We are a consumer toy brand. Our customers, older children and adult hobbyists, want a large weekend build that also works as a toy afterwards. We need a remote-controlled tracked log loader, sold as a construction kit of holed beams, pins and cross axles, and made for us under contract. It must drive and steer by radio. The cab, loading arm, grab and tail winch must also work, but need not be remote-controlled. Our existing handset and phone app (2.4 GHz and Bluetooth) control it and are outside this brief.

All pieces must fit the building system our customers own:
- 8 mm hole pitch
- beams 7.4 x 7.8 mm
- round holes 4.9 mm, with a recess 6.2 mm wide and 0.8 mm deep at each mouth
- cross axles 4.8 mm over the tips, with 1.85 mm arms
- studs 4.8 mm across and 1.7 mm high

It is used indoors, on hard floors and short carpet. It is built by hand without tools, taken apart and rebuilt. It must meet EN 71-1 and EN IEC 62115, and children must not be able to reach the battery without a tool.

| Item | Target or limit |
|---|---|
| Volume | 30,000 kits a year |
| Size, arm lowered, winch wound in | 480 x 170 x 220 mm at most |
| Mass, ready to drive | 1.0 kg at most |
| Payload | two toy logs, 16 x 96 mm, 25 g together |
| Lift | from the floor, by 150 mm or more |
| Speed on a level floor | 0.25 m/s or more |
| Ramp, loaded | 10 degrees |
| Driving time | 25 min or more |
| Charging from 5 V USB | 3 h at most |
| Winch line | 100 mm or more |
| Force to push any two pieces together | 45 N at most |
| Cost, packed, ex works | USD 25 at most |

**Design reasoning**

**What gets a motor**

The cost limit decides this first. USD 25 has to cover several hundred mouldings, a battery and a radio, so I put motors only where a hand can't follow, which is on the tracks. A third motor for the arm would add a driver channel, a gearbox and a cable for the customer to lay. The arm, cab, fork, claw and winch get knobs and cranks instead.

Steering needs two independent tracks. At the limit of 1.0 kg plus 25 g of logs, a 10 degree ramp takes 1.025 x 9.81 x sin 10 = 1.75 N. Turning on the spot is harder. With 144 mm of track on the floor, 104 mm between tracks and friction of 0.5, each side needs 0.5 x 10.1 x 144 / (4 x 104) = 1.7 N.

**A power module 40 mm wide**

I close everything electrical in one module between the tracks, so no cable crosses a joint that the customer builds. The track frames' sill beams leave 40.2 mm between them, and the module is 39.8 mm wide.

Two size 130 motors set across it would need only spur gears. But one motor measures 37 mm over terminals and shaft, and there is 36.6 mm inside the walls. So the motors lie lengthwise, side by side. Each has a 10 to 28 bevel pair and three spur stages of 10 to 30, 75.6 to 1 in all. Both sides use the same gears on shared 2 mm steel pins, which halves the gear moulds.

Rated torque at a sprocket is (0.48 - 0.2 A) x 2.2 N mm/A x 75.6 x 0.915^4 = 33 N mm. On a pitch radius of 19.9 mm that is 1.7 N a side, or 3.3 N together. The ramp is covered, with 1.6 N left for friction in the tracks. A spot turn at full mass runs at or above the rating, but well below the 106 N mm (5.3 N) that the current limit allows.

That peak must not break anything:
- **Last gear pair:** the tooth load is 106 / 9 = 12 N. On a face of 5.4 mm at module 0.6 this gives about 15 MPa in acetal, which yields at about 65.
- **Cross axle to the sprocket:** it sees about 106 x 1.85 / 16.4 = 12 MPa in shear, against a yield of about 37. Its sharp inner corners raise that, so it is to be tested.

The driver limits each motor to 0.2 V / 0.18 ohm = 1.1 A, so both stay below the 3 A cut-off of the cell. The cell is a bought 550 mAh pouch. At rated load it lasts 0.55 / 0.96 h, or 34 minutes, and 27 if the board's regulator also gives its full 0.25 A. A 250 mA charger needs 2.2 h plus the taper. Keyed plugs join the cell and motors to one two-layer board. Four screws close the shells, which keeps the cell behind a tool. The cell is held by tape that peels off when it has to be changed.

**Tracks that a customer can close**

A one-piece rubber band would be cheaper to fit, but it needs its own material and a close length, and it can't be built. I use 35 acetal links a side with snap hinges at 12.3 mm pitch, all from one mould. The notches of the ABS sprockets have flanks at 20 degrees, nearly square to the pull, so the hinge bars don't climb out.

A fixed upper idler would leave no give when something gets under the track. Mine sits on a 64 mm arm, held up by a small shock absorber with a steel spring, because a moulded spring would creep under constant preload. The upper runs hang slightly slack, and the arm gives by about 8 degrees. Eight rollers a side carry the lower run.

**An arm that stays where it is put**

Fork, claw and logs weigh about 65 g at the end of a 126 mm reach. With the boom's own weight, that makes about 0.1 N m when it is level. A 20-tooth gear at the pivot would see 10 N on its teeth and need a brake. A screw needs none: with 1 mm pitch on 3 mm its lead angle is about 8 degrees, below the friction angle of dry steel on acetal, about 11 degrees at a friction of 0.2.

The screw pushes on a lever 48 mm from the boom's pivot, from a point 32 mm below that pivot. Its stroke of 31 mm swings the boom from 40 degrees down to 42 up. The fork's pivot rises from 21 to 187 mm, and at the bottom the upright fork clears the floor by about 1 mm. The worst thrust comes at the top, where the leverage shrinks to 10.3 mm. With the logs tipped forward, about 0.08 N m is left there, and 0.08 / 0.0103 = 8 N.

A child will keep turning at the end of the stroke. Ribs on the nut therefore click over flutes in its pinion, at an estimated 24 N of thrust. The price of the screw is patience, as the full stroke takes 19 turns of the knob.

The boom is two 15-hole beams, braced by levers and bent beams into a rigid triangle of 112, 72 and 48 mm. A crank and link tilt the fork, a thumb wheel moves the claw, and friction pins hold the claw where it is left.

**The cab's bearing**

A cross axle in a round hole has 0.1 mm of play over 6.2 mm of land. That lets the top of the cab, 105 mm higher, sway by 1.7 mm, and it offers no ring to drive. I use a two-part turntable with 60 teeth instead. A spigot with 0.08 mm of radial play centres it, and four barbed fingers snap under the base. Three turns of a knob turn the cab once.

**Fits and moulds**

At 30,000 kits, with dozens of pins and links in each, nearly everything is injection moulded. Beams, blocks, panels and shells are ABS. Pins, axles, gears and links are acetal, which slides on ABS and springs back. Lamps are polycarbonate.

Beams part through the middle and taper by 0.7 degrees to both faces. Their pin holes have no draft, because they must grip. Nor have the module's: with draft they would widen to 5.06 mm toward the mouth, and a pin would grip only further in. Their cores draw back before the mould opens, so that the shells don't stay on them. Pins part along their axis, so the mould halves form the slits. A pin of 4.94 mm enters a hole of 4.9, and its lip of 5.5 mm snaps into the recess. The screen's lugs are 7 mm long, so that the lip opens behind them; at a beam's 7.8 mm it would stay squeezed in the hole. Cross holes are 0.03 mm tight on only two tips of the axle; the wall goes oval, which keeps the force down. Most gates sit where nothing rubs. On the two step gears, both ends of the hub run against a face, so the gate lies in a notch.

**Building order**

The factory closes and tests the module, and supplies the actuator and shock absorbers assembled. The customer joins two frames, fits the actuator and the boom's shaft, and adds the third frame, then the turntable base, boom, winch and covers. The module is pinned underneath, and the fork and claw are hung. The track units go on next, with their loops already closed link by link, and the cab snaps on last.

**Check against the brief**

- **Volume:** moulding suits it, but it isn't shown yet. The track links alone come to 70 x 30,000 = 2.1 million a year, so cavities and machine hours must be worked out.
- **Size:** met. Width is 152 mm, and height about 194 mm to the beacons. Length stays below 435 mm even with boom, fork and claw stretched in line.
- **Mass:** estimated at 0.8 kg; to be weighed.
- **Payload:** 8 N of thrust against a clutch at about 24 N; the clutch, the friction pins and the screw's hold without a brake are to be tested.
- **Lift:** met, 166 mm at the fork's pivot.
- **Speed:** 0.34 m/s unloaded; to be tested on the floor.
- **Ramp:** 3.3 N against 1.75 N. Track friction is to be tested, and so is the grip of the hard links on a smooth ramp, which needs a friction of at least tan 10 = 0.18.
- **Driving time and charging:** 27 to 34 minutes and 2.2 h plus taper by calculation; to be tested.
- **Winch line:** met, 120 mm.
- **Push force:** estimated at up to 33 N, in gears, long pins and the turntable; to be tested.
- **Building system:** met in pitch, beam sections, axles and studs, and in the beams' holes. Missed in the recesses of other holes: those in the frames' sides, the joiners, the fenders, the engine covers, the doors, the screen, the turntable, the belly and seat panels and the module have a full recess at one mouth only. The pin's lip opens behind them all. The round holes of the actuator's yoke and its bevel wheel, which only take an axle, have no recess. The brief asks for a recess at each mouth, so the buyer must say whether this is enough before the moulds for these pieces are made. If it isn't, how the moulds can form the missing ones has to be worked out.
- **Standards:** to be tested. The cell is behind screws.
- **Radio:** open. The modelled board carries only plugs and the switch. Its radio, driver, charger and USB socket must be laid out, then tried with the buyer's handset and app.
- **Taking apart:** the pins' lips have ramps both ways, but the turntable's barbs have square backs. They need a ramp too, or the manual must keep its halves together. The track links' stubs have no ramp outward either, so opening a track by hand is to be tested, as is grip after repeated rebuilding.
- **Short carpet:** to be tested. The rollers overhang the links by 5 mm, only 3.5 mm above the floor, and may brush the pile. If they drag, they must be made narrower, and the pins that they turn on shorter.
- **Cost:** not costed. Mouldings, bought parts, assembly and packing must be priced before release.

The main weak spot is the fits. Interferences of 0.03 to 0.04 mm are less than ordinary moulding scatter, so the moulds must be tuned to 0.015 mm. I see no way round that, because looser pins wouldn't hold and tighter ones would defeat a child's thumb. Whether the moulder can hold it in series stays open, and must be settled before the moulds are ordered. Some gate stubs also lie within 0.4 mm of a moving neighbour, and must be looked at on the first mouldings. Where one rubs, its gate must move or lie in a notch, as on the step gears. The model has neither these changes nor the missing recesses.

design.py (build123d, millimetres) builds the pieces and their assembly, and ends with product, the parts list, where each made piece names the folder of its shop programs. Its other words: bodies: what moves as one, the first standing still; joins: how the copies of a body hold; joints: a tree, each at 0 in the pose drawn; loops: pins that close a linkage; couples: gears, screws, belts and cables; followers: pushed along until they touch; rolls: how it runs on the floor; springs: their two ends; cables: drawn only; order: each copy with the way it comes from, and how far; show: about six seconds of the product at work; along: threaded on before the wire is fixed; yearly: how many are made in a year; spec: the ratings, loads, sizes and flows of such a product; drives: what moves each axis; tools: tool points with their payload. Part 1 of 4:

FILE: design.py
"""Remote-controlled tracked log loader, a construction kit of pins, cross axles and holed beams."""
import functools
import math

from build123d import *

# The radio handset, like the phone that can stand in for it, is a controller in a case of its own and is left out.

# The building system. Its push fits count on moulds that are tuned to 0.015, as those of such kits are.
U = 8  # hole pitch
WIDE, THICK, THIN = 7.4, 7.8, 3.8  # beam section
HOLE, RECESS, RECESS_DEEP = 4.9, 6.2, 0.8  # round hole and the recess at each mouth
AXLE, AXLE_ARM = 4.8, 1.85  # cross axle
GRIP, EASE = 0.03, 0.04  # the hole for an axle or a bar is GRIP tight at two places, and has EASE of play elsewhere
CLUTCH, LENS_CLUTCH = 0.08, 0.045  # a round socket is so much smaller than its stud, shaft or tube; less in the clear plastic, which would crack
PIN, SMOOTH_PIN, PIN_BORE = 4.94, 4.7, 3.1
LIP, COLLAR, SLIT, SLIT_DEEP = 5.5, 6.0, 1.2, 6.4
PIN_SLOT, PIN_NECK = 6.2, 3.6  # a long pin is slotted in its middle hole, and necked where it is a closed tube
STUD, STUD_HIGH = 4.8, 1.7
SHORT_HOLE = 7.0  # a hole with a recess at one mouth only; the pin's lip opens behind it
POCKET_W, POCKET_FROM, POCKET_TO, POCKET_DEEP = 1.9, 1.2, 2.75, 2.2  # core-outs between holes
BEND = math.degrees(math.atan2(4, 3))  # bent beams follow the 3-4-5 triangle
DRAFT = 0.7
LEAD_IN, LAND = 0.3, 2.9  # each core of a drafted cross hole is parallel over LAND, where it grips
ELBOW_R, ELBOW_LEG, ELBOW_CORE = 7, 11.9, 1.9
TOOTH_LONG = 20
TILE_HIGH, TILE_STUDS = 3.2, 6
WALL = 1.2  # panels
INSIDE_R = 0.8  # between the walls of the module's shells and of the turntable
GATE_STUB, GATE_WELL = 0.5, 1.4  # the most that a gate's vestige stands proud, and the width of a pocket for it

# Gears
PRESSURE_ANGLE, BACKLASH, ADDENDUM, TIP_CLEARANCE = 25, 0.25, 0.9, 0.3  # the last three in modules
DEDENDUM = ADDENDUM + TIP_CLEARANCE
SMALL_Z, LARGE_Z, RING_Z = 12, 20, 60
GEAR_LAND = 1.4  # half the width over which a double-bevel gear's teeth have their full height
RING_BORE, RING_DISC = 10, 26.5
RING_PLAY, RING_CATCH, RING_SPIGOT_WALL = 0.08, 0.6, 1.4  # radial: at the spigot, and how far its barbs reach under the base
RING_FINGERS, RING_FINGER_WIDE, RING_BARB_BACK, RING_BARB_TIP = 4, 4, -2.8, -4.6
RING_BLADE, SHUT_OFF = 1.2, 3  # the steel over a barb, and its draft where it shuts on the core
RING_FLOOR, RING_ROOF, RING_LEAD_IN = -1.1, 2.3, 0.6  # the room between its halves, and the chamfer on the base's rim

# Track
LINKS, LINK_PITCH, LINK_WIDE = 35, 12.3, 38
SPROCKET_Z, IDLER_Z = 10, 6
SPROCKET_R = LINK_PITCH / 2 / math.sin(math.pi / SPROCKET_Z)
IDLER_R = LINK_PITCH / 2 / math.sin(math.pi / IDLER_Z)
AXLE_HEIGHT = 25
LINK_DEEP = AXLE_HEIGHT - SPROCKET_R  # hinge line to the tips of the grousers
PLATE_IN, PLATE_OUT = 1.8, 3.4  # hinge line to both faces of the plate
LINK_BAR, LINK_EYE, EYE_FROM, EYE_TO, STUB = 3, 2.6, 6.3, 8.3, 0.6
LINK_GAP, LINK_CLEAR = 0.9, 1.7  # between two plates; how far a plate is cut back from its bar
BAND = 2.1  # half the width of a sprocket's teeth, which guide the links
NOTCH_FLANK, NOTCH_WIDE, NOTCH_R = 20, 4.8, 1.2  # the flanks stand square to the links' pull; width on the pitch circle
ROLLER_D = 11
SHOCK_LONG, SHOCK_BARREL, SHOCK_STEM, SHOCK_SEAT, SHOCK_CATCH, SHOCK_TRAVEL = 44, 22, 3.9, 5.2, 17, 4
SHOCK_NOSE, SHOCK_SLIT, SHOCK_SLIT_DEEP = 2.5, 1.5, 14
SPRING_D, SPRING_WIRE, SPRING_FREE, SPRING_COILS = 7, 0.55, 22, 6
SPRING_FITTED = SHOCK_LONG - SHOCK_BARREL - SHOCK_SEAT

# Boom actuator: a nut turns in the tube and runs the screw out. Tube and nut are measured from the pivot, the screw from its eye.
BRIDGE_FROM, BRIDGE_TO, PINION_FROM = 11.4, 13.1, 8.1
TUBE_D, TUBE_TO, NUT_TO = 7.9, 41.5, 42.8
PINION_HUB, PINION_HUB_TO = 7.3, 13.4  # the pinion has its own bearing in the bridge
TUBE_WAIST = 25  # where the two cores of its bore meet
NUT_FROM, NUT_JOURNAL, NUT_NECK, NUT_PLAY, NUT_BORE = 6.6, 5.6, 5.85, 0.15, 3.55
NUT_BARB, NUT_SLIT, NUT_SLIT_DEEP = 0.6, 1.5, 13.4  # two fingers carry the barbs and the clutch's ribs
RIB_HIGH, RIB_LAND, RIB_FROM, RIB_TO, FLUTES = 0.27, 0.4, 9.1, 11, 6  # the clutch slips at about 28 N mm, which is 24 N of thrust
NUT_STOP, NUT_THREAD_FROM = 36.1, 37.2
SCREW_D, SCREW_PITCH, SCREW_END_D, SCREW_SEATED = 3, 1, 1.9, 2.4
SCREW_HEAD_D, SCREW_HEAD_FROM, SCREW_TO, EYE_FLAT = 3.4, 41.1, 42.1, 3.2

# Cab cage
BAR_D, BAR_FOOT, BAR_ARC, BAR_HEAD, BAR_LEAN = 3.1, 9, 32, 16.9, 14
BAR_SEATED = ELBOW_LEG - ELBOW_CORE - 0.1  # its head reaches the floor of the elbow's socket
BAR_R = BAR_ARC / math.radians(BAR_LEAN)

# Power module, measured from its output axis
CASE_REAR, CASE_FRONT, CASE_FLOOR, CASE_LEDGE, CASE_TOP = -12, 112, -8, 19.9, 28
CASE_HALF, CASE_CREST, CREST_FROM, CREST_TO, CASE_BULGE = 19.9, 11.9, 8, 56, 11.8
CASE_WALL, CASE_SEAM = 1.6, 4
CASE_HOLES = [(-8, 0), (8, 0), (-8, 8), (0, 8), (80, 0), (96, 0), (108, 16)]
CREST_HOLES = [(CREST_FROM + U / 2 + U * n, 24) for n in range(6)]
CASE_SCREWS = [(-4, 13.8), (44, 13.8), (88, -1.9), (106, 21.9)]
CASE_LUGS = [(16, -12), (32, -12)]
DOWEL_D, DOWEL_LONG, SCREW_SEAT = 4.2, 2, 3.7  # the screws' bosses reach across the seam as dowels
DOWEL_PLAY, CASE_SLACK, PIN_SLACK = 0.04, 0.4, 0.2  # the shells shrink unequally: room for that at bosses and screws, and at the gears' pins
DOWEL_SOCKETS = [(DOWEL_PLAY, 0), (CASE_SLACK, 0), (CASE_SLACK, 0), (DOWEL_PLAY, CASE_SLACK)]  # play and slot: the rear one locates, the front one clocks
SHELL_SCREW_D, SHELL_SCREW_HEAD = 2.2, 4.2
GRILLE_X, GRILLE_HOLE, GRILLE_RINGS = 32, 1.2, {2.4: 6, 4.6: 12, 6.8: 18}  # radius: holes
HUB_D, GEAR_PLAY = 7.5, 0.08
GEAR_M, GEAR_ADDENDUM, PINION_Z, WHEEL_Z, CROWN_Z = 0.6, 1, 10, 30, 28
GEAR_GAP = GEAR_M * (PINION_Z + WHEEL_Z) / 2
GEAR_HIGH = 4.8
GEAR_X = [math.sqrt(GEAR_GAP**2 - GEAR_HIGH**2) + GEAR_GAP * n for n in (2, 1, 0)]
GEAR_PIN, GEAR_PIN_LONG, OUTPUT_PIN_LONG, SLEEVE_TO = 2, 35, 16, 12.6
PIN_END_ROOM = 0.7  # between a steel pin and the floors of its holes; an ISO 2338 pin may be 0.5 over its length
CROWN_BACK, PINION_BACK = 3.9, 8.6  # from the apex of their cones
SECOND_WHEEL, THIRD_WHEEL, OUTPUT_WHEEL = (0.3, 2.5), (2.9, 6.1), (6.5, 11.9)  # their faces widen with the torque
STEP_GATE_X, SECOND_GATE, THIRD_GATE = 1.65, GATE_STUB + 0.1, SLEEVE_TO - GATE_STUB - 0.1
MOTOR_D, MOTOR_FLATS, MOTOR_LONG, MOTOR_SHAFT, MOTOR_SHAFT_LONG = 20.1, 15.1, 25, 2, 9  # size 130
MOTOR_BOSS, MOTOR_BACK = 6.1, 15.2  # its front lies so far from the crown's axis
MOTOR_X, MOTOR_Y = GEAR_X[0] + MOTOR_BACK, 7.6
PLATE_T, PLATE_TAB, PLATE_PLAY = 1.5, 5, 0.06  # a plate at each end holds both motors by their bosses
PLATE_X = MOTOR_X - PLATE_T / 2, MOTOR_X + MOTOR_LONG + PLATE_T / 2
BOARD_L, BOARD_W, BOARD_T, BOARD_X, BOARD_Z = 30, 36, 1.2, 95, 5.4
USB_Y, SWITCH_X, SWITCH_Y = -1.7, 12.6, -12.1  # on the board
SWITCH, SLIDER, SLIDER_LONG, SWITCH_TRAVEL = (4.4, 8.6, 4.7), 2, 4, 2  # C&K OS102011MA1Q
PLUGS = {"cell": (-6.25, 13.4), "right": (-12.4, -13.9), "left": (-12.4, 13.9)}  # between their pins on the board
MOTOR_SOCKET, MOTOR_POLES, MOTOR_MATED = (4.5, 5.9, 6), 2, 8  # JST PH: body, pitch, height with the plug
CELL_SOCKET, CELL_POLES, CELL_MATED = (5.75, 7.4, 7), 2.5, 9.8  # JST XH
SOCKET_OFF, PLUG_SEAT = 0.55, 1.5
CELL_L, CELL_W, CELL_T, CELL_X = 42, 20, 7, 80  # 702040 pouch

LOW = (Align.CENTER, Align.CENTER, Align.MIN)
SLOPE = math.tan(math.radians(DRAFT))


def polar(radius, angle):
    return radius * math.cos(math.radians(angle)), radius * math.sin(math.radians(angle))


# Features that many pieces share
def cross():
    """Section of the system's cross axle."""
    with BuildSketch() as section:
        Rectangle(U, AXLE_ARM)
        Rectangle(AXLE_ARM, U)
        Circle(AXLE / 2, mode=Mode.INTERSECT)
    return section.sketch


def cross_socket(wider=0.0):
    """Section of a cross hole. It grips the two tips on X, and its wall goes oval to take them."""
    with BuildSketch() as section:
        Rectangle(U, AXLE_ARM + EASE + wider)
        Circle((AXLE - GRIP + wider) / 2, mode=Mode.INTERSECT)
        Rectangle(AXLE_ARM + EASE + wider, U)
        Circle((AXLE + EASE + wider) / 2, mode=Mode.INTERSECT)
    return section.sketch


def bar_hole(deep):
    """It runs up Z. It is a little oval, and so grips a cage bar on two sides."""
    with BuildPart() as tool:
        with BuildSketch():
            SlotOverall(BAR_D + EASE, BAR_D - GRIP, rotation=90)
        extrude(amount=deep)
    return tool.part


@functools.cache
def turned(*outline):
    """A solid of revolution about Z from (radius, z) corners."""
    with BuildPart() as body:
        with BuildSketch(Plane.XZ):
            Polygon(*outline, align=None)
        revolve(axis=Axis.Z)
    return body.part


def round_hole(thick=THICK):
    """The system's pin hole with both recesses. It grips, so it has no draft."""
    step = thick / 2 - RECESS_DEEP
    half = [(HOLE / 2, step), (RECESS / 2, step), (RECESS / 2 + 0.02, thick / 2 + 0.1), (0, thick / 2 + 0.1)]
    return turned(*[(r, -z) for r, z in half[::-1]], *half)


def short_hole(proud=0.1):
    """A pin hole for one core: its recess lies at z = 0 and it runs to -z. It grips, so it has no draft."""
    return turned((0, -SHORT_HOLE), (HOLE / 2, -SHORT_HOLE), (HOLE / 2, -RECESS_DEEP), (RECESS / 2, -RECESS_DEEP), (RECESS / 2 + (proud + 1) * SLOPE, proud), (0, proud))


@functools.cache
def cross_hole(long=U):
    with BuildPart() as tool:
        extrude(cross_socket(), amount=long / 2, both=True)
    return tool.part


@functools.cache
def cross_eye(long=U):
    """A cross hole for two cores: it grips in the middle and opens toward both mouths."""
    with BuildPart() as tool:
        loft([Plane.XY.offset(z) * cross_socket(wider) for z, wider in ((-long / 2, 0.16), (-LAND, 0), (LAND, 0), (long / 2, 0.16))], ruled=True)
    return tool.part


@functools.cache
def cross_bar(start, end):
    """A length of axle along Z with a lead-in at both ends."""
    with BuildPart() as bar:
        extrude(Plane.XY.offset(start) * cross(), amount=end - start)
        add(turned((0, start), (AXLE / 2 - LEAD_IN, start), (3, start + 0.9), (3, end - 0.9), (AXLE / 2 - LEAD_IN, end), (0, end)), mode=Mode.INTERSECT)
    return bar.part


def ring(thick=THICK):
    """The round end of a beam, drafted from its middle."""
    edge = WIDE / 2 - thick / 2 * SLOPE
    return turned((0, -thick / 2), (edge, -thick / 2), (WIDE / 2, 0), (edge, thick / 2), (0, thick / 2))


@functools.cache
def leg(long, thick=THICK):
    """A blank beam along X between two hole centres."""
    with BuildPart() as bar:
        with BuildSketch():
            with Locations((long / 2, 0)):
                SlotCenterToCenter(long, WIDE)
        extrude(amount=thick / 2, taper=DRAFT)
        mirror(about=Plane.XY)
    return bar.part


@functools.cache
def pockets():
    """The four core-outs between two holes."""
    with BuildPart() as tool:
        with BuildSketch(Plane.XY.offset(THICK / 2)):
            Polygon((0, POCKET_FROM), (POCKET_W / 2, POCKET_TO), (-POCKET_W / 2, POCKET_TO), align=None)
        extrude(amount=-POCKET_DEEP, taper=2)
        mirror(about=Plane.XZ)
        mirror(about=Plane.XY)
    return tool.part


# Flat beams: legs as (first hole, direction, pitches), then the legs that end in a cross hole
BEAMS = {f"beam_{n}": ([((0, 0), 0, n - 1)], []) for n in (3, 4, 5, 7, 9, 11, 13, 15)} | {
    "lever_2": ([((0, 0), 0, 1)], [0]),
    "lever_3": ([((0, 0), 0, 2)], [0]),
    "tie_beam_5": ([((0, 0), 0, 2), ((0, 0), 180, 2)], [0, 1]),
    "crank_2": ([((0, 0), 0, 0.5), ((0, 0), 180, 0.5)], [0, 1]),
    "l_beam_2x3": ([((0, 0), 0, 2), ((0, 0), 90, 1)], []),
    "l_beam_2x4": ([((0, 0), 0, 3), ((0, 0), 90, 1)], [0]),
    "l_beam_3x5": ([((0, 0), 0, 4), ((0, 0), 90, 2)], [0]),
    "t_beam": ([((0, -1), 90, 2), ((0, 0), 0, 2)], []),
    "bent_beam_3x7": ([((0, 0), 180, 6), ((0, 0), BEND, 2)], [0, 1]),
    "bent_beam_4x4": ([((0, 0), 180, 3), ((0, 0), BEND, 3)], [0, 1]),
    "bent_beam_4x6": ([((0, 0), 180, 5), ((0, 0), BEND, 3)], [0, 1]),
    "double_bent_beam": ([((0, 0), 270, 6), ((2, 2), 0, 2)], []),
}


def leg_point(start, angle, pitches):
    x, y = polar(pitches * U, angle)
    return round(start[0] * U + x, 6), round(start[1] * U + y, 6)


def beam_holes(shape):
    """Round holes as points, cross holes as point: direction."""
    legs, keyed = BEAMS[shape]
    crosses = {leg_point(*legs[n]): legs[n][1] for n in keyed}
    rounds = {leg_point(start, angle, n) for start, angle, count in legs if count >= 1 for n in range(count + 1)}
    return sorted(rounds - set(crosses)), crosses


def beam(shape):
    rounds, crosses = beam_holes(shape)
    with BuildPart() as part:
        for start, angle, count in BEAMS[shape][0]:
            with Locations(Location((*leg_point(start, angle, 0), 0), (0, 0, angle))):
                add(leg(count * U))
        if shape == "double_bent_beam":
            add(leg(2 * U * math.sqrt(2)), rotation=(0, 0, 45))
            with BuildSketch():
                with Locations((U, U)):
                    SlotCenterToCenter(6, HOLE, rotation=45)
            slot = extrude(amount=THICK / 2, taper=-DRAFT, mode=Mode.SUBTRACT)
            mirror(slot, about=Plane.XY, mode=Mode.SUBTRACT)
        if rounds:
            with Locations(*rounds):
                add(round_hole(), mode=Mode.SUBTRACT)
            with Locations(*[Location((*leg_point(start, angle, n + 0.5), 0), (0, 0, angle)) for start, angle, count in BEAMS[shape][0] for n in range(count)]):
                add(pockets(), mode=Mode.SUBTRACT)
        for at, angle in crosses.items():
            with Locations(Location((*at, 0), (0, 0, angle))):
                add(cross_eye(), mode=Mode.SUBTRACT)
    return part.part


def make_beam_3():
    return beam("beam_3")


def make_beam_4():
    return beam("beam_4")


def make_beam_5():
    return beam("beam_5")


def make_beam_7():
    return beam("beam_7")


def make_beam_9():
    return beam("beam_9")


def make_beam_11():
    return beam("beam_11")


def make_beam_13():
    return beam("beam_13")


def make_beam_15():
    return beam("beam_15")


def make_lever_2():
    return beam("lever_2")


def make_lever_3():
    return beam("lever_3")


def make_tie_beam_5():
    return beam("tie_beam_5")


def make_crank_2():
    return beam("crank_2")


def make_l_beam_2x3():
    return beam("l_beam_2x3")


def make_l_beam_2x4():
    return beam("l_beam_2x4")


def make_l_beam_3x5():
    return beam("l_beam_3x5")


def make_t_beam():
    return beam("t_beam")


def make_bent_beam_3x7():
    return beam("bent_beam_3x7")


def make_bent_beam_4x4():
    return beam("bent_beam_4x4")


def make_bent_beam_4x6():
    return beam("bent_beam_4x6")


def make_double_bent_beam():
    return beam("double_bent_beam")


FRAME_SIDE_HOLES, FRAME_TOP_HOLES, FRAME_END_HOLES = (-3, -1, 0, 1, 3), (-2, 2), (-1, 0, 1)


def make_frame():
    """5 x 7 holes, with holes in all three directions."""
    half_l, half_w = 3.5 * U - 0.1, 2.5 * U - 0.1
    with BuildPart() as part:
        with BuildSketch():
            Rectangle(2 * half_l, 2 * half_w)
            Rectangle(2 * (half_l - SHORT_HOLE), 2 * (half_w - SHORT_HOLE), mode=Mode.SUBTRACT)
        extrude(amount=THICK / 2, taper=DRAFT)
        mirror(about=Plane.XY)
        with Locations(*[(i * U, s * 2 * U) for i in FRAME_TOP_HOLES for s in (-1, 1)]):
            add(ring())
            add(round_hole(), mode=Mode.SUBTRACT)
        for s in (-1, 1):
            with Locations(*[Plane((i * U, s * half_w, 0), z_dir=(0, s, 0)).location for i in FRAME_SIDE_HOLES]):
                add(short_hole(), mode=Mode.SUBTRACT)
            with Locations(*[Plane((s * half_l, j * U, 0), z_dir=(s, 0, 0)).location for j in FRAME_END_HOLES]):
                add(short_hole(), mode=Mode.SUBTRACT)
        with BuildSketch():  # room for the lips of the corner pins
            with GridLocations(6 * U - 1.2, 2 * (half_w - SHORT_HOLE - 0.5), 2, 2):
                Rectangle(7, 1)
        slots = extrude(amount=THICK / 2, taper=-DRAFT, mode=Mode.SUBTRACT)
        mirror(slots, about=Plane.XY, mode=Mode.SUBTRACT)
    return part.part


# Cross blocks: cells along X, each a round (o) or cross (x) hole along z or y
BLOCKS = {"cross_block_2": ("oz", "xy"), "cross_block_3": ("oz", "oz", "xy"), "centre_block": ("oz", "xy", "oz"), "lamp_block": ("xz", "xz", "oy")}


def block(shape):
    cells = BLOCKS[shape]
    side = WIDE / 2 - 0.1
    with BuildPart() as part:
        with BuildSketch():
            Rectangle((len(cells) - 1) * U, 2 * side, align=(Align.MIN, Align.CENTER))
        extrude(amount=side, taper=DRAFT)
        mirror(about=Plane.XY)
        places = [Location((n * U, 0, 0), (90 * (axis == "y"), 0, 0)) for n, (_, axis) in enumerate(cells)]
        for place, (_, axis) in zip(places, cells):
            with Locations(place):
                add(ring()) if axis == "z" else Cylinder(WIDE / 2, THICK)
        for place, (kind, _) in zip(places, cells):
            with Locations(place):
                add(round_hole() if kind == "o" else cross_eye(), mode=Mode.SUBTRACT)
    return part.part


def make_cross_block_2():
    return block("cross_block_2")


def make_cross_block_3():
    return block("cross_block_3")


def make_centre_block():
    return block("centre_block")


def make_lamp_block():
    return block("lamp_block")


SPLIT_LUGS = -U / 4, 1.25 * U


def make_cross_block_2x2():
    """Two pin holes over two lugs, whose axle holes run along them."""
    with BuildPart() as part:
        add(leg(U))
        for x in SPLIT_LUGS:
            with BuildSketch():
                with Locations((x, -U / 2)):
                    Rectangle(THIN - 0.5, U - 2)
                    Circle(0.55, mode=Mode.SUBTRACT)
            extrude(amount=1.2, both=True, taper=DRAFT)
            with Locations(Location((x, -U, 0), (0, 90, 0))):
                Cylinder(WIDE / 2, THIN)
                add(cross_hole(), mode=Mode.SUBTRACT)
        with Locations((0, 0), (U, 0)):
            add(round_hole(), mode=Mode.SUBTRACT)
    return part.part


def make_tile():
    """A smooth cover that grips studs between its walls. It starts with its first stud at the origin."""
    long, socket = TILE_STUDS * U - 0.2, STUD - CLUTCH
    with BuildPart() as part:
        with BuildSketch():
            with Locations(((TILE_STUDS - 1) * U / 2, 0)):
                Rectangle(long, THICK)
        extrude(amount=TILE_HIGH, taper=DRAFT)
        with BuildSketch():
            with Locations(((TILE_STUDS - 1) * U / 2, 0)):
                Rectangle(long - THICK + socket, socket)
        extrude(amount=STUD_HIGH + 0.2, mode=Mode.SUBTRACT)
    return part.part


def connector(sides, keyed=False):
    """A ring with an axle socket toward each of the sides along X."""
    with BuildPart() as part:
        add(ring())
        for s in sides:
            with Locations(Location((0, 0, 0), (0, s * 90, 0))):
                Cylinder(WIDE / 2 - 0.1, 1.5 * U - 0.1, align=LOW)
            with Locations(Location((s * U, 0, 0), (0, 90, 0))):
                add(cross_hole(), mode=Mode.SUBTRACT)
        add(cross_eye() if keyed else round_hole(), mode=Mode.SUBTRACT)
    return part.part


def make_end_connector():
    return connector([1])


def make_keyed_connector():
    return connector([1], keyed=True)


def make_line_connector():
    return connector([1, -1])


def make_hub_connector():
    with BuildPart() as part:
        add(ring())
        add(cross_bar(2, 1.5 * U - 0.1), rotation=(0, 90, 0))
        Cylinder(2.9, U / 2 - 0.1, rotation=(0, 90, 0), align=LOW)
        add(round_hole(), mode=Mode.SUBTRACT)
    return part.part


def make_elbow():
    """Its legs run along X and Y; each socket takes an axle or a cage bar."""
    with BuildPart() as part:
        with BuildSketch(Plane.YZ.offset(ELBOW_R)) as section:
            Circle(THICK / 2)
        revolve(section.sketch, Axis((ELBOW_R, ELBOW_R, 0), (0, 0, -1)), 90)
        for way in ((1, 0, 0), (0, 1, 0)):
            mouth = Plane((0, 0, 0), x_dir=(0, 0, 1), z_dir=way)
            with Locations(mouth.offset(ELBOW_R).location):
                Cylinder(THICK / 2, ELBOW_LEG - ELBOW_R, align=LOW)
        for way in ((1, 0, 0), (0, 1, 0)):
            mouth = Plane((0, 0, 0), x_dir=(0, 0, 1), z_dir=way)
            with Locations(mouth.offset(U).location):
                add(cross_hole(), mode=Mode.SUBTRACT)
            with Locations(mouth.offset(ELBOW_CORE).location):
                add(bar_hole(ELBOW_LEG), mode=Mode.SUBTRACT)
    return part.part


def make_tooth():
    with BuildPart() as part:
        with BuildSketch():
            with BuildLine():
                ThreePointArc((1, -3.45), (11, -2.9), (TOOTH_LONG, -0.7))
                Line((TOOTH_LONG, -0.7), (TOOTH_LONG, 0.7))
                ThreePointArc((TOOTH_LONG, 0.7), (11, 2.9), (1, 3.45))
                Line((1, 3.45), (1, -3.45))
            make_face()
        extrude(amount=3.6, taper=DRAFT)
        mirror(about=Plane.XY)
        with BuildSketch(Plane.XZ):
            Polygon((0, -3.55), (TOOTH_LONG + 1, -0.8), (TOOTH_LONG + 1, 0.8), (0, 3.55), align=None)
        extrude(amount=WIDE, both=True, mode=Mode.INTERSECT)
        add(ring())
        with BuildSketch(Plane.XY.offset(0.7)):
            Polygon((4.3, -2.2), (14, -1.1), (14, 1.1), (4.3, 2.2), align=None)
        hollow = extrude(amount=3, taper=-2, mode=Mode.SUBTRACT)
        mirror(hollow, about=Plane.XY, mode=Mode.SUBTRACT)
        add(cross_eye(), mode=Mode.SUBTRACT)
    return part.part


# Pins lie along Z with the middle of their first hole at the origin
def pin_half(d, holes):
    """Outline from the collar out through so many holes. The lip behind the last has 45 degree ramps, in and out."""
    step = (holes - 0.5) * U + THICK / 2 - RECESS_DEEP
    start, end = U - PIN_NECK / 2, U + PIN_NECK / 2
    neck = [(d / 2, start), (SMOOTH_PIN / 2, start + LEAD_IN), (SMOOTH_PIN / 2, end - LEAD_IN), (d / 2, end)] if holes > 1 else []
    return [(COLLAR / 2, 0.7), (d / 2, 0.7), *neck, *[(r, step + (r - HOLE / 2)) for r in (d / 2, LIP / 2)], (SMOOTH_PIN / 2, holes * U - 0.2)]


def pin_bore(start, waist, end=None):
    """It is drafted from its waist to each mouth."""
    neck = PIN_BORE / 2 - max(abs(z - waist) for z in (start, end or start)) * SLOPE * 0.8
    corners = [(PIN_BORE / 2, start), (neck, waist)] + [(PIN_BORE / 2, end)] * bool(end)
    return turned((0, start), *corners, (0, corners[-1][1]))


@functools.cache
def split_tip(lip=LIP, shank=PIN):
    """Cuts a round tip at the origin into two fingers that close along X, and trims their lip so that it passes the hole."""
    with BuildPart() as tool:
        with BuildSketch():
            Circle(lip / 2 + 0.5)
            SlotOverall(lip + 0.1, shank + 0.06, mode=Mode.SUBTRACT)
        extrude(amount=1, both=True)
        Box(SLIT, U, 2 * SLIT_DEEP)
    return tool.part


def pin(d, before, after, end=None):
    """before and after: holes on each side of the collar. end: the axle, stud or bush that stands in place of after."""
    collar, tip = (before - 0.5) * U, -U / 2 + 0.2
    outline = [(r, collar - z) for r, z in pin_half(d, before)[::-1]]
    outline += {None: [(r, collar + z) for r, z in pin_half(d, after)] if after else [], "axle": [(COLLAR / 2, collar)],
                "stud": [(COLLAR / 2, collar), (STUD / 2, collar), (STUD / 2, collar + STUD_HIGH)],
                "bush": [(COLLAR / 2, collar + 0.1), (3.6, collar + 0.1), (3.6, collar + 1.3), (3.25, collar + 1.3), (3.25, collar + 6.7), (3.6, collar + 6.7), (3.6, collar + 7.9)]}[end]
    top = outline[-1][1]
    with BuildPart() as part:
        add(turned((0, tip), *outline, (0, top)))
        if end == "axle":
            add(cross_bar(collar - 1, collar + THICK))
        add(pin_bore(tip, collar - 1.2) if end == "axle" else pin_bore(tip, collar, top), mode=Mode.SUBTRACT)
        with Locations((0, 0, tip), *[(0, 0, top)] * (end is None)):
            add(split_tip(), mode=Mode.SUBTRACT)
        if 2 in (before, after):
            with BuildSketch(Plane.XZ):
                with Locations((0, U)):
                    SlotOverall(PIN_SLOT, SLIT, rotation=90)
            extrude(amount=U, both=True, mode=Mode.SUBTRACT)
        if end == "bush":
            with Locations((0, 0, collar + 5.1)):
                add(cross_hole(), mode=Mode.SUBTRACT)
    return part.part


PINS = {"pin": (PIN, 1, 1, None), "smooth_pin": (SMOOTH_PIN, 1, 1, None), "long_pin": (PIN, 1, 2, None),
        "axle_pin": (PIN, 1, 0, "axle"), "long_axle_pin": (PIN, 2, 0, "axle"), "half_pin": (PIN, 1, 0, "stud"), "bush_pin": (PIN, 2, 0, "bush")}


def make_pin():
    return pin(*PINS["pin"])


def make_smooth_pin():
    return pin(*PINS["smooth_pin"])


def make_long_pin():
    return pin(*PINS["long_pin"])


def make_axle_pin():
    return pin(*PINS["axle_pin"])


def make_long_axle_pin():
    return pin(*PINS["long_axle_pin"])


def make_half_pin():
    return pin(*PINS["half_pin"])


def make_bush_pin():
    return pin(*PINS["bush_pin"])


def axle(holes, stop=False):
    """It starts with the middle of its first hole at the origin. A stop sinks into that hole's recess, and the tip then ends short, so that its gate stays inside the last hole."""
    with BuildPart() as part:
        add(cross_bar(-U / 2 + 0.1, (holes - 0.5) * U - 0.1 - GATE_STUB * stop))
        if stop:
            with Locations((0, 0, -U / 2)):
                Cylinder(COLLAR / 2, 0.7, align=LOW)
    return part.part


def make_axle_2():
    return axle(2)


def make_axle_3():
    return axle(3)


def make_axle_4():
    return axle(4)


def make_axle_5():
    return axle(5)


def make_axle_6():
    return axle(6)


def make_axle_7():
    return axle(7)


def make_axle_8():
    return axle(8)


def make_axle_9():
    return axle(9)


def make_axle_10():
    return axle(10)


def make_axle_12():
    return axle(12)


def make_stop_axle_4():
    return axle(4, stop=True)


def make_stop_axle_7():
    return axle(7, stop=True)


def make_stop_axle_8():
    return axle(8, stop=True)


def collar(long, waist, flange):
    half = [(waist, long / 2 - flange), (3.65, long / 2 - flange), (3.65, long / 2), (0, long / 2)]
    with BuildPart() as part:
        add(turned(*[(r, -z) for r, z in half[::-1]], *half))
        add(cross_hole(long + 1), mode=Mode.SUBTRACT)
    return part.part


def make_bush():
    with BuildPart() as part:
        add(collar(THICK, 3.25, 1.2))
        Box(SLIT, U, THICK / 2, mode=Mode.SUBTRACT)
    return part.part


def make_half_bush():
    return collar(THIN, 3.25, 1.2)


def make_sleeve():
    """Joins two axles end to end."""
    with BuildPart() as part:
        Cylinder(WIDE / 2, THICK + U)
        chamfer(part.edges().filter_by(GeomType.CIRCLE), LEAD_IN)
        add(cross_hole(2 * U), mode=Mode.SUBTRACT)
    return part.part


def make_spacer():
    with BuildPart() as part:
        add(ring())
        add(round_hole(), mode=Mode.SUBTRACT)
    return part.part


def make_joiner():
    """Joins two pins end to end; their lips open into its window."""
    with BuildPart() as part:
        Cylinder(THICK / 2, THICK + U)
        Box(5.7, U, 2 * (U - 0.1 - SHORT_HOLE), mode=Mode.SUBTRACT)
        with Locations((0, 0, U - 0.1), Location((0, 0, 0.1 - U), (180, 0, 0))):
            add(short_hole(), mode=Mode.SUBTRACT)
    return part.part


# Gears have a tooth on X
def toothed(count, flank):
    """flank: (radius, half angle of the tooth) at root, pitch circle and tip."""
    with BuildSketch() as outline:
        with BuildLine():
            for n in range(count):
                at = n * 360 / count
                rising, falling = ([polar(r, at + s * half) for r, half in flank] for s in (-1, 1))
                ThreePointArc(*rising)
                Line(rising[2], falling[2])
                ThreePointArc(*falling[::-1])
                Line(falling[0], polar(flank[0][0], at + 360 / count - flank[0][1]))
        make_face()
    return outline.sketch


def half_tooth(count):
    return math.degrees((math.pi - BACKLASH) / 2 / count)


def spur(count, module=1, addendum=ADDENDUM):
    pitch = module * count / 2
    base = pitch * math.cos(math.radians(PRESSURE_ANGLE))

    def involute(r):
        angle = math.acos(min(base / r, 1))
        return math.degrees(math.tan(angle) - angle)

    return toothed(count, [(r, half_tooth(count) + involute(pitch) - involute(r)) for r in (pitch - (addendum + TIP_CLEARANCE) * module, pitch, pitch + addendum * module)])


@functools.cache
def bevel(count, mate, module, near, far, addendum=ADDENDUM):
    """Spherical involute teeth on a cone whose apex is the origin, between z = near and far."""
    pitch = math.atan2(count, mate)
    base = math.asin(math.sin(pitch) * math.cos(math.radians(PRESSURE_ANGLE)))
    step = 2 / math.hypot(count, mate)

    def involute(cone):
        cone = max(cone, base)
        return math.degrees(math.acos(min(math.cos(cone) / math.cos(base), 1)) / math.sin(base) - math.acos(min(math.tan(base) / math.tan(cone), 1)))

    cones = pitch - (addendum + TIP_CLEARANCE) * step, pitch, pitch + addendum * step
    with BuildPart() as part:
        loft([Plane.XY.offset(z) * toothed(count, [(z * math.tan(c), half_tooth(count) + involute(pitch) - involute(c)) for c in cones]) for z in (near, far)], ruled=True)
        rim = module * (count / 2 + 1.2 * addendum * math.cos(pitch))
        if rim < far * math.tan(cones[2]):
            add(turned((0, 0), (rim - far * SLOPE, 0), (rim, far), (rim, far + 1), (0, far + 1)), mode=Mode.INTERSECT)
    return part.part


def gear(count, keyed=True):
    """A spur gear with both ends of its teeth bevelled."""
    root, tip = count / 2 - DEDENDUM, count / 2 + ADDENDUM
    with BuildPart() as part:
        extrude(spur(count), amount=THICK / 2, both=True)
        add(turned((0, -THICK / 2), (root - 0.3, -THICK / 2), (tip + 0.4, -GEAR_LAND), (tip + 0.4, GEAR_LAND), (root - 0.3, THICK / 2), (0, THICK / 2)), mode=Mode.INTERSECT)
        if count > SMALL_Z:
            groove = turned((4.1, 1), (root - 1.6, 1), (root - 1.4, THICK / 2), (4, THICK / 2))
            add(groove, mode=Mode.SUBTRACT)
            mirror(groove, about=Plane.XY, mode=Mode.SUBTRACT)
        add(cross_hole() if keyed else round_hole(), mode=Mode.SUBTRACT)
    return part.part


def make_gear_12():
    return gear(SMALL_Z)


def make_gear_20():
    return gear(LARGE_Z)


def make_thumb_wheel():
    return gear(LARGE_Z, keyed=False)


def make_bevel_gear():
    with BuildPart() as part:
        add(bevel(LARGE_Z, SMALL_Z, 1, 4.1, 7.9))
        add(cross_hole(3 * U), mode=Mode.SUBTRACT)
    return part.part


def make_bevel_pinion():
    with BuildPart() as part:
        add(bevel(SMALL_Z, LARGE_Z, 1, PINION_FROM, 11.9))
        add(cross_hole(4 * U), mode=Mode.SUBTRACT)
    return part.part


def clutch_ribs(count, grown=0.0):
    """Section of the ribs on the nut's journal, or of the flutes that they lie in. Their flanks stand at 45 degrees."""
    top, half, deep = NUT_JOURNAL / 2 + RIB_HIGH + grown, RIB_LAND / 2 + grown, RIB_HIGH + 0.2
    with BuildSketch() as section:
        with PolarLocations(0, count):
            Polygon((top - deep, -half - deep), (top, -half), (top, half), (top - deep, half + deep), align=None)
    return section.sketch


def make_nut_pinion():
    """The outer half of the overload clutch: its round bore passes the nut's barbs, and its flutes drive the nut's ribs."""
    back = BRIDGE_FROM - 0.1
    with BuildPart() as part:
        add(bevel(SMALL_Z, LARGE_Z, 1, PINION_FROM, back))
        add(turned((0, back), (PINION_HUB / 2, back), (PINION_HUB / 2, PINION_HUB_TO - 0.2), (PINION_HUB / 2 - 0.2, PINION_HUB_TO), (0, PINION_HUB_TO)))
        Cylinder(NUT_JOURNAL / 2 + 0.02, 2 * U, align=LOW, mode=Mode.SUBTRACT)
        extrude(clutch_ribs(FLUTES, 0.02), amount=RIB_TO + 0.25, mode=Mode.SUBTRACT)
    return part.part


def make_bevel_wheel():
    """Turns freely on the actuator's pivot."""
    with BuildPart() as part:
        add(bevel(LARGE_Z, SMALL_Z, 1, 4.1, 7.9))
        add(turned((0, 4), (HOLE / 2 + 0.06, 4), (HOLE / 2, 8), (0, 8)), mode=Mode.SUBTRACT)
    return part.part


def turntable_rails(way, reach):
    """Two rails of three pin holes, one pitch above (1) or below (-1) the ring; their roots reach to that z."""
    outer = 2.5 * U - 0.1
    with BuildPart() as rails:
        with BuildSketch(Plane.XY.offset(reach)):
            with Locations((0, outer - SHORT_HOLE / 2), (0, SHORT_HOLE / 2 - outer)):
                Rectangle(2 * U + WIDE, SHORT_HOLE)
        extrude(amount=way * (U + WIDE / 2) - reach, taper=DRAFT)
        for s in (-1, 1):
            with Locations(*[Plane((i * U, s * outer, way * U), z_dir=(0, s, 0)).location for i in (-1, 0, 1)]):
                add(short_hole(), mode=Mode.SUBTRACT)
    return rails.part


def rail_hollows(way, start):
    """They core out the roots of the rails from inside the ring."""
    with BuildPart() as tool:
        with BuildSketch(Plane.XY.offset(start)):
            with GridLocations(0, 5 * U - SHORT_HOLE, 1, 2):
                Rectangle(2.5 * U, 4)
        extrude(amount=way * 4.4 - start, taper=2)
    return tool.part


def circles_at(part, z):
    """Its round edges at that level, the smallest first."""
    return part.edges().filter_by(GeomType.CIRCLE).filter_by_position(Axis.Z, z - 0.01, z + 0.01).sort_by(SortBy.RADIUS)


def make_turntable_base():
    """The chamfer on its rim leads the skirt on, and clears the round corner of the top."""
    rim = RING_ROOF - 0.1
    with BuildPart() as part:
        add(turned((RING_BORE, -2.7), (RING_DISC, -2.7), (RING_DISC - 0.1, rim), (RING_DISC - 1.6, rim), (RING_DISC - 1.8, RING_FLOOR), (RING_BORE, RING_FLOOR)))
        chamfer(circles_at(part, rim)[-1], RING_LEAD_IN)
        fillet(circles_at(part, RING_FLOOR)[-1], INSIDE_R)
        add(turntable_rails(-1, -2.6))
        add(rail_hollows(-1, -1), mode=Mode.SUBTRACT)
    return part.part


def ring_windows():
    """The openings over the barbs, by which the mould forms their backs."""
    spigot, high = RING_BORE - RING_PLAY, THICK / 2 - RING_BARB_BACK
    with BuildPart() as tool:
        with BuildSketch(Plane.XY.offset(RING_BARB_BACK)):
            with PolarLocations(spigot, RING_FINGERS, start_angle=45):
                Rectangle(2 * RING_BLADE, RING_FINGER_WIDE + 0.4)
        extrude(amount=high, taper=-SHUT_OFF)
        with Locations((0, 0, RING_BARB_BACK)):
            Cone(spigot - 0.05, spigot - 0.05 - high * SLOPE, high, align=LOW, mode=Mode.SUBTRACT)
    return tool.part


def ring_fingers():
    """The barbed ends of the fingers."""
    inner, barb = RING_BORE - RING_PLAY - RING_SPIGOT_WALL, RING_BORE + RING_CATCH
    with BuildPart() as ends:
        with BuildSketch(Plane.XY.offset(RING_BARB_TIP)):
            with PolarLocations(RING_BORE, RING_FINGERS, start_angle=45):
                Rectangle(U / 2, RING_FINGER_WIDE + SLIT)
        extrude(amount=U)
        add(turned((inner - 0.2, RING_BARB_TIP), (RING_BORE - LEAD_IN, RING_BARB_TIP), (barb, RING_BARB_BACK - 0.2), (barb, RING_BARB_BACK), (inner - 0.2, RING_BARB_BACK)), mode=Mode.INTERSECT)
    return ends.part


def make_turntable_top():
    """Its skirt carries the teeth. A spigot centres it in the base, and is slit into fingers whose barbs snap under the base."""
    skirt, spigot, foot = RING_DISC + 0.25, RING_BORE - RING_PLAY, -THICK / 2
    with BuildPart() as part:
        extrude(Plane.XY.offset(foot) * spur(RING_Z), amount=6)
        add(turned((0, 2), (28.4, 2), (28.2, THICK / 2), (0, THICK / 2)))
        add(turned((spigot - LEAD_IN, foot), (spigot - 0.03, foot + LEAD_IN), (spigot + 0.04, RING_ROOF), (skirt - 0.1, RING_ROOF), (skirt, foot)), mode=Mode.SUBTRACT)
        fillet(circles_at(part, RING_ROOF), INSIDE_R)
        add(ring_fingers())
        with BuildSketch(Plane.XY.offset(RING_ROOF)):
            with PolarLocations(RING_BORE, RING_FINGERS, start_angle=45):
                with GridLocations(0, RING_FINGER_WIDE + SLIT, 1, 2):
                    Rectangle(U / 2 + 1, SLIT)
        extrude(amount=RING_BARB_TIP - RING_ROOF, taper=-DRAFT, mode=Mode.SUBTRACT)
        add(ring_windows(), mode=Mode.SUBTRACT)
        add(turned((0, RING_BARB_TIP), (spigot - RING_SPIGOT_WALL, RING_BARB_TIP), (spigot - RING_SPIGOT_WALL - 0.1, THICK / 2), (0, THICK / 2)), mode=Mode.SUBTRACT)
        add(turntable_rails(1, THICK / 2 - 0.1))
        add(rail_hollows(1, 2.2), mode=Mode.SUBTRACT)
    return part.part


# Track
def sprocket(count, pitch_r, drum, lightened):
    """A drum with a notched band round its middle; a notch lies on X."""
    tip = pitch_r * math.cos(math.pi / count) + PLATE_IN - 0.2
    half, seat, flank = U - 0.1, LINK_BAR / 2 + 0.1, math.tan(math.radians(NOTCH_FLANK))
    with BuildSketch() as notch:
        Polygon(*[(x, s * (NOTCH_WIDE / 2 + x * flank)) for x, s in ((-seat, -1), (seat, -1), (seat, 1), (-seat, 1))], align=None)
        fillet(notch.vertices().group_by(Axis.X)[0], NOTCH_R)
    with BuildPart() as part:
        with BuildSketch():
            Circle(tip)
            with PolarLocations(pitch_r, count):
                add(notch.sketch, mode=Mode.SUBTRACT)
        extrude(amount=BAND, both=True)
        add(turned((0, -half), (drum - 0.15, -half), (drum, 0), (drum - 0.15, half), (0, half)))
        dish = turned((3.7, 1), (drum - 1.6, 1), (drum - 1.35, half), (3.55, half))
        add(dish, mode=Mode.SUBTRACT)
        mirror(dish, about=Plane.XY, mode=Mode.SUBTRACT)
        if lightened:
            add(turned((3, -2.2), (11.8, -2.2), (11.9, 0), (11.8, 2.2), (3, 2.2)))
            with PolarLocations(U, 6, start_angle=30):
                add(round_hole(4.4), mode=Mode.SUBTRACT)
        add(cross_eye(2 * U), mode=Mode.SUBTRACT)
    return part.part


def make_sprocket():
    return sprocket(SPROCKET_Z, SPROCKET_R, 15.8, True)


def make_idler():
    return sprocket(IDLER_Z, IDLER_R, 7.6, False)


def link_plate():
    """Plan of a link's plate, cut back under its bar and for the eyes of its neighbour."""
    with BuildSketch() as plan:
        with Locations((LINK_PITCH / 2, 0)):
            Rectangle(LINK_PITCH - LINK_GAP, LINK_WIDE)
        Rectangle(2 * LINK_CLEAR, 2 * EYE_TO, mode=Mode.SUBTRACT)
        with Locations((0, (EYE_FROM + EYE_TO) / 2), (0, -(EYE_FROM + EYE_TO) / 2)):
            Rectangle(2 * LINK_EYE + 0.6, EYE_TO - EYE_FROM + 0.6, mode=Mode.SUBTRACT)
    return plan.sketch


def make_track_link():
    """The bar lies on Y; its stubs snap into the eyes of the link behind. The grousers point to -Z."""
    middle = LINK_PITCH / 2
    holes = [(middle + 0.6, s * 1.5 * U) for s in (-1, 1)]
    with BuildPart() as part:
        extrude(Plane.XY.offset(-PLATE_OUT) * link_plate(), amount=PLATE_OUT - PLATE_IN)
        with BuildSketch(Plane.XY.offset(-PLATE_OUT)):
            with Locations(*holes):
                Polygon((0, -6.2), (4.3, 0), (0, 6.2), (-4.3, 0), align=None)
                Polygon((0, -4.4), (3.1, 0), (0, 4.4), (-3.1, 0), align=None, mode=Mode.SUBTRACT)
            with Locations((LINK_PITCH - 1.35, 0)):
                Rectangle(1, LINK_WIDE)
            with Locations((3.4, 0)):
                Rectangle(1, LINK_WIDE)
            with Locations((middle + 1, 0)):
                Rectangle(7, 1)
        extrude(amount=PLATE_OUT - LINK_DEEP)
        with Locations(*[(*at, -PLATE_OUT) for at in holes]):
            Cylinder(2.1, U, mode=Mode.SUBTRACT)
        Cylinder(LINK_BAR / 2, 2 * (EYE_FROM + STUB), rotation=(90, 0, 0))
        for s in (-1, 1):
            with BuildSketch(Plane.XZ.offset(s * (BAND + EYE_FROM) / 2)):
                Polygon((0, -1), (LINK_CLEAR, -1), (LINK_CLEAR, -PLATE_IN), (6, -PLATE_IN), (0.6, 1.2), (0, 1.2), align=None)
            extrude(amount=(EYE_FROM - BAND) / 2 - 0.25, both=True)
            with BuildSketch(Plane.XZ.offset(s * (EYE_FROM + EYE_TO) / 2)):
                with Locations((LINK_PITCH, 0)):
                    Circle(LINK_EYE)
                Polygon((6.6, -PLATE_IN), (LINK_PITCH - 1, -PLATE_IN), (LINK_PITCH - 1.4, 2.1), align=None)
                with Locations((LINK_PITCH, 0)):
                    Circle(LINK_BAR / 2 + 0.1, mode=Mode.SUBTRACT)
            extrude(amount=(EYE_TO - EYE_FROM) / 2, both=True)
        with BuildSketch(Plane.YZ.offset(LINK_PITCH)):  # ramps lead the stubs into the eyes
            half = [(EYE_FROM - 0.1, LINK_BAR / 2 - 0.1), (EYE_FROM + STUB + 0.2, LINK_EYE + 0.1)]
            Polygon(*half, *[(-y, z) for y, z in half[::-1]], align=None)
        extrude(amount=LINK_BAR / 2 + 0.2, both=True, mode=Mode.SUBTRACT)
    return part.part


def make_roller():
    half = [(ROLLER_D / 2 - 0.8, 0.5), (ROLLER_D / 2, 1.1), (ROLLER_D / 2, THICK / 2), (0, THICK / 2)]
    with BuildPart() as part:
        add(turned(*[(r, -z) for r, z in half[::-1]], *half))
        with BuildSketch(Plane.XY.offset(THICK / 2)):
            Circle(ROLLER_D / 2 - 0.85)
            Circle(3.95, mode=Mode.SUBTRACT)
            Rectangle(ROLLER_D, 0.9, mode=Mode.SUBTRACT)
            Rectangle(0.9, ROLLER_D, mode=Mode.SUBTRACT)
        groove = extrude(amount=-0.7, mode=Mode.SUBTRACT)
        mirror(groove, about=Plane.XY, mode=Mode.SUBTRACT)
        add(round_hole(), mode=Mode.SUBTRACT)
    return part.part


def make_roller_crank():
    """A thin beam with two cross holes and a roller's pin."""
    foot = THIN / 2 + 0.1
    with BuildPart() as part:
        add(leg(2 * U, THIN))
        with Locations((0, 0), (U, 0)):
            add(cross_hole(), mode=Mode.SUBTRACT)
        with Locations((2 * U, 0, foot)):
            add(turned((0, -1), (COLLAR / 2, -1), *pin_half(SMOOTH_PIN, 1), (0, THICK)))
            add(pin_bore(THICK, -2 * foot), mode=Mode.SUBTRACT)
        with Locations((2 * U, 0, foot + THICK)):
            add(split_tip(), mode=Mode.SUBTRACT)
    return part.part


def shock_bore():
    return Rot(0, 90, 0) * turned((0, 4), (SHOCK_STEM / 2 + 0.1, 4), (SHOCK_STEM / 2 + 0.3, SHOCK_BARREL), (0, SHOCK_BARREL))


def make_shock_barrel():
    with BuildPart() as part:
        add(ring())
        Cylinder(WIDE / 2 - 0.1, SHOCK_BARREL, rotation=(0, 90, 0), align=LOW)
        add(shock_bore(), mode=Mode.SUBTRACT)
        with Locations((SHOCK_CATCH, 0, 0)):
            Box(SHOCK_TRAVEL + 2.5, 1.8, U, align=(Align.MAX, Align.CENTER, Align.CENTER), mode=Mode.SUBTRACT)  # the barbs run here
        add(round_hole(), mode=Mode.SUBTRACT)
    return part.part

def make_shock_rod():
    barb = SHOCK_LONG - SHOCK_CATCH
    with BuildPart() as part:
        add(ring())
        add(turned((0, 0), (2.9, 0), (2.9, 4), (3.6, 4), (3.6, SHOCK_SEAT), (SHOCK_STEM / 2, SHOCK_SEAT), (SHOCK_STEM / 2, barb + SHOCK_NOSE), (0, barb + SHOCK_NOSE)), rotation=(0, 90, 0))
        with BuildSketch(Plane.XZ):
            Polygon((barb, -2.7), (barb + 0.8, -2.7), (barb + SHOCK_NOSE, -2.1), (barb + SHOCK_NOSE, 2.1), (barb + 0.8, 2.7), (barb, 2.7), align=None)
        extrude(amount=0.75, both=True)
        with BuildSketch(Plane.YZ.offset(barb + SHOCK_NOSE)):
            Rectangle(U, SHOCK_SLIT)
        extrude(amount=-SHOCK_SLIT_DEEP, taper=DRAFT, mode=Mode.SUBTRACT)
        add(cross_hole(), mode=Mode.SUBTRACT)
    return part.part


def make_shock_spring():
    with BuildPart() as part:
        Cylinder(SPRING_D / 2, SPRING_FITTED, align=LOW)
        Cylinder(SPRING_D / 2 - SPRING_WIRE, SPRING_FITTED, align=LOW, mode=Mode.SUBTRACT)
    return part.part


# Boom actuator
def tube_bore():
    return Rot(0, 90, 0) * turned((0, TUBE_WAIST), ((NUT_JOURNAL + NUT_PLAY) / 2, TUBE_WAIST), ((NUT_NECK + NUT_PLAY + 0.05) / 2, TUBE_TO), (0, TUBE_TO))


def pinion_seat():
    """With the near end of the tube's bore. The pinion bears on the bridge; the floor clears the gate on its hub."""
    r, waist, floor = PINION_HUB / 2 + 0.05, (NUT_JOURNAL + NUT_PLAY) / 2, PINION_HUB_TO + GATE_STUB + 0.1
    return Rot(0, 90, 0) * turned((0, BRIDGE_FROM), (r + 0.2, BRIDGE_FROM), (r, BRIDGE_FROM + 0.2), (r, floor), (waist + 0.11, floor), (waist, TUBE_WAIST), (0, TUBE_WAIST))


def make_actuator_body():
    """A tube along X on a yoke that straddles the bevel gears; it swings about Z."""
    inner, outer = U + 0.1, 1.5 * U - 0.1
    with BuildPart() as part:
        with BuildSketch(Plane.XZ) as yoke:
            half = [(BRIDGE_FROM, inner), (-5, inner), (-5, outer), (BRIDGE_FROM + 0.5, outer), (BRIDGE_TO + 4.5, 2)]
            Polygon(*half, *[(x, -z) for x, z in half[::-1]], align=None)
            fillet(yoke.vertices().group_by(Axis.X)[2], 4)
        extrude(amount=WIDE / 2, taper=DRAFT)
        mirror(about=Plane.XZ)
        with BuildSketch():
            with Locations((1.5 * U, 0)):
                SlotCenterToCenter(3 * U, WIDE - 0.1)
        extrude(amount=2 * U, both=True, mode=Mode.INTERSECT)
        add(turned((0, BRIDGE_FROM), (4.8, BRIDGE_FROM), (4.8, BRIDGE_TO + 2), (TUBE_D / 2, BRIDGE_TO + 8), (TUBE_D / 2, TUBE_TO), (0, TUBE_TO)), rotation=(0, 90, 0))
        add([tube_bore(), pinion_seat()], mode=Mode.SUBTRACT)
        for s in (-1, 1):
            with Locations(Plane((0, 0, s * (inner - 0.5)), z_dir=(0, 0, s)).location):
                Cone(HOLE / 2, HOLE / 2 + 0.06, 5, align=LOW, mode=Mode.SUBTRACT)
    return part.part


def nut_bore():
    relief = SCREW_D / 2 + 0.03
    return turned((0, NUT_FROM), (NUT_BORE / 2 + 0.27, NUT_FROM), (NUT_BORE / 2, NUT_STOP), (relief, NUT_STOP), (relief, NUT_THREAD_FROM), (0, NUT_THREAD_FROM))


def make_actuator_nut():
    """Its flange takes the boom's weight on the end of the tube, and it is tapped there.
    The barbs of its fingers snap behind the pinion; under overload the fingers give by less than half a barb, and their ribs click over the flutes."""
    journal, neck, flange, catch = NUT_JOURNAL / 2, NUT_NECK / 2, TUBE_TO + 0.05, PINION_FROM - 0.05
    with BuildPart() as part:
        add(turned((0, NUT_FROM), (journal - 0.15, NUT_FROM), (journal + NUT_BARB, catch - 0.3), (journal + NUT_BARB, catch), (journal, catch), (journal, NUT_FROM + NUT_SLIT_DEEP),
                   (neck, flange), (TUBE_D / 2, flange), (TUBE_D / 2 - 0.05, NUT_TO), (0, NUT_TO)))
        extrude(Plane.XY.offset(RIB_FROM) * clutch_ribs(2), amount=RIB_TO - RIB_FROM)
        add(nut_bore(), mode=Mode.SUBTRACT)
        Cylinder(SCREW_D / 2, NUT_TO, align=LOW, mode=Mode.SUBTRACT)
        with Locations((0, 0, NUT_FROM + 0.6)):
            add(split_tip(NUT_JOURNAL + 2 * NUT_BARB, NUT_JOURNAL), mode=Mode.SUBTRACT)
        with Locations((0, 0, NUT_FROM)):
            Box(NUT_SLIT, U, NUT_SLIT_DEEP, align=LOW, mode=Mode.SUBTRACT)
    return part.part


def screw_outline(shank):
    end, head = SCREW_END_D / 2, SCREW_HEAD_D / 2
    return [(0, -SCREW_SEATED), (end - 0.2, -SCREW_SEATED), (end, 0.2 - SCREW_SEATED), (end, EYE_FLAT), (shank / 2, EYE_FLAT + 0.4), (shank / 2, SCREW_HEAD_FROM),
            (head, SCREW_HEAD_FROM), (head, SCREW_TO - 0.2), (head - 0.2, SCREW_TO), (0, SCREW_TO)]


def make_actuator_screw():
    with BuildPart() as part:
        add(turned(*screw_outline(SCREW_D)))
    return part.part


def eye_cores():
    """The seat of the screw, toward -X, and the hollows of both trunnions."""
    hollow, r = pin_bore(1.5 * U, 2.6), (SCREW_END_D - CLUTCH) / 2
    seat = turned((0, -SCREW_SEATED), (r, -SCREW_SEATED), (r, EYE_FLAT - LEAD_IN), (r + LEAD_IN, EYE_FLAT), (0, EYE_FLAT))
    return [Rot(0, -90, 0) * seat, hollow, Rot(180, 0, 0) * hollow]


def make_actuator_eye():
    """Its trunnions turn in the boom's levers and keep the screw from turning."""
    half = [(WIDE / 2, THICK / 2 - 0.1), (SMOOTH_PIN / 2, THICK / 2), (SMOOTH_PIN / 2, 1.5 * U - 0.2), (0, 1.5 * U - 0.2)]
    with BuildPart() as part:
        add(turned(*[(r, -z) for r, z in half[::-1]], *half))
        with Locations((-EYE_FLAT, 0, 0)):
            Box(U, U, U, align=(Align.MAX, Align.CENTER, Align.CENTER), mode=Mode.SUBTRACT)
        add(eye_cores(), mode=Mode.SUBTRACT)
    return part.part


# Winch
PAWL_LONG, PAWL_HOOK = 24.5, 3
CORD_HOLE, CORD_AT, HOOK_EYE = 1.2, 4.5, 9  # the cord is knotted behind the drum's flange and in the hook's eye
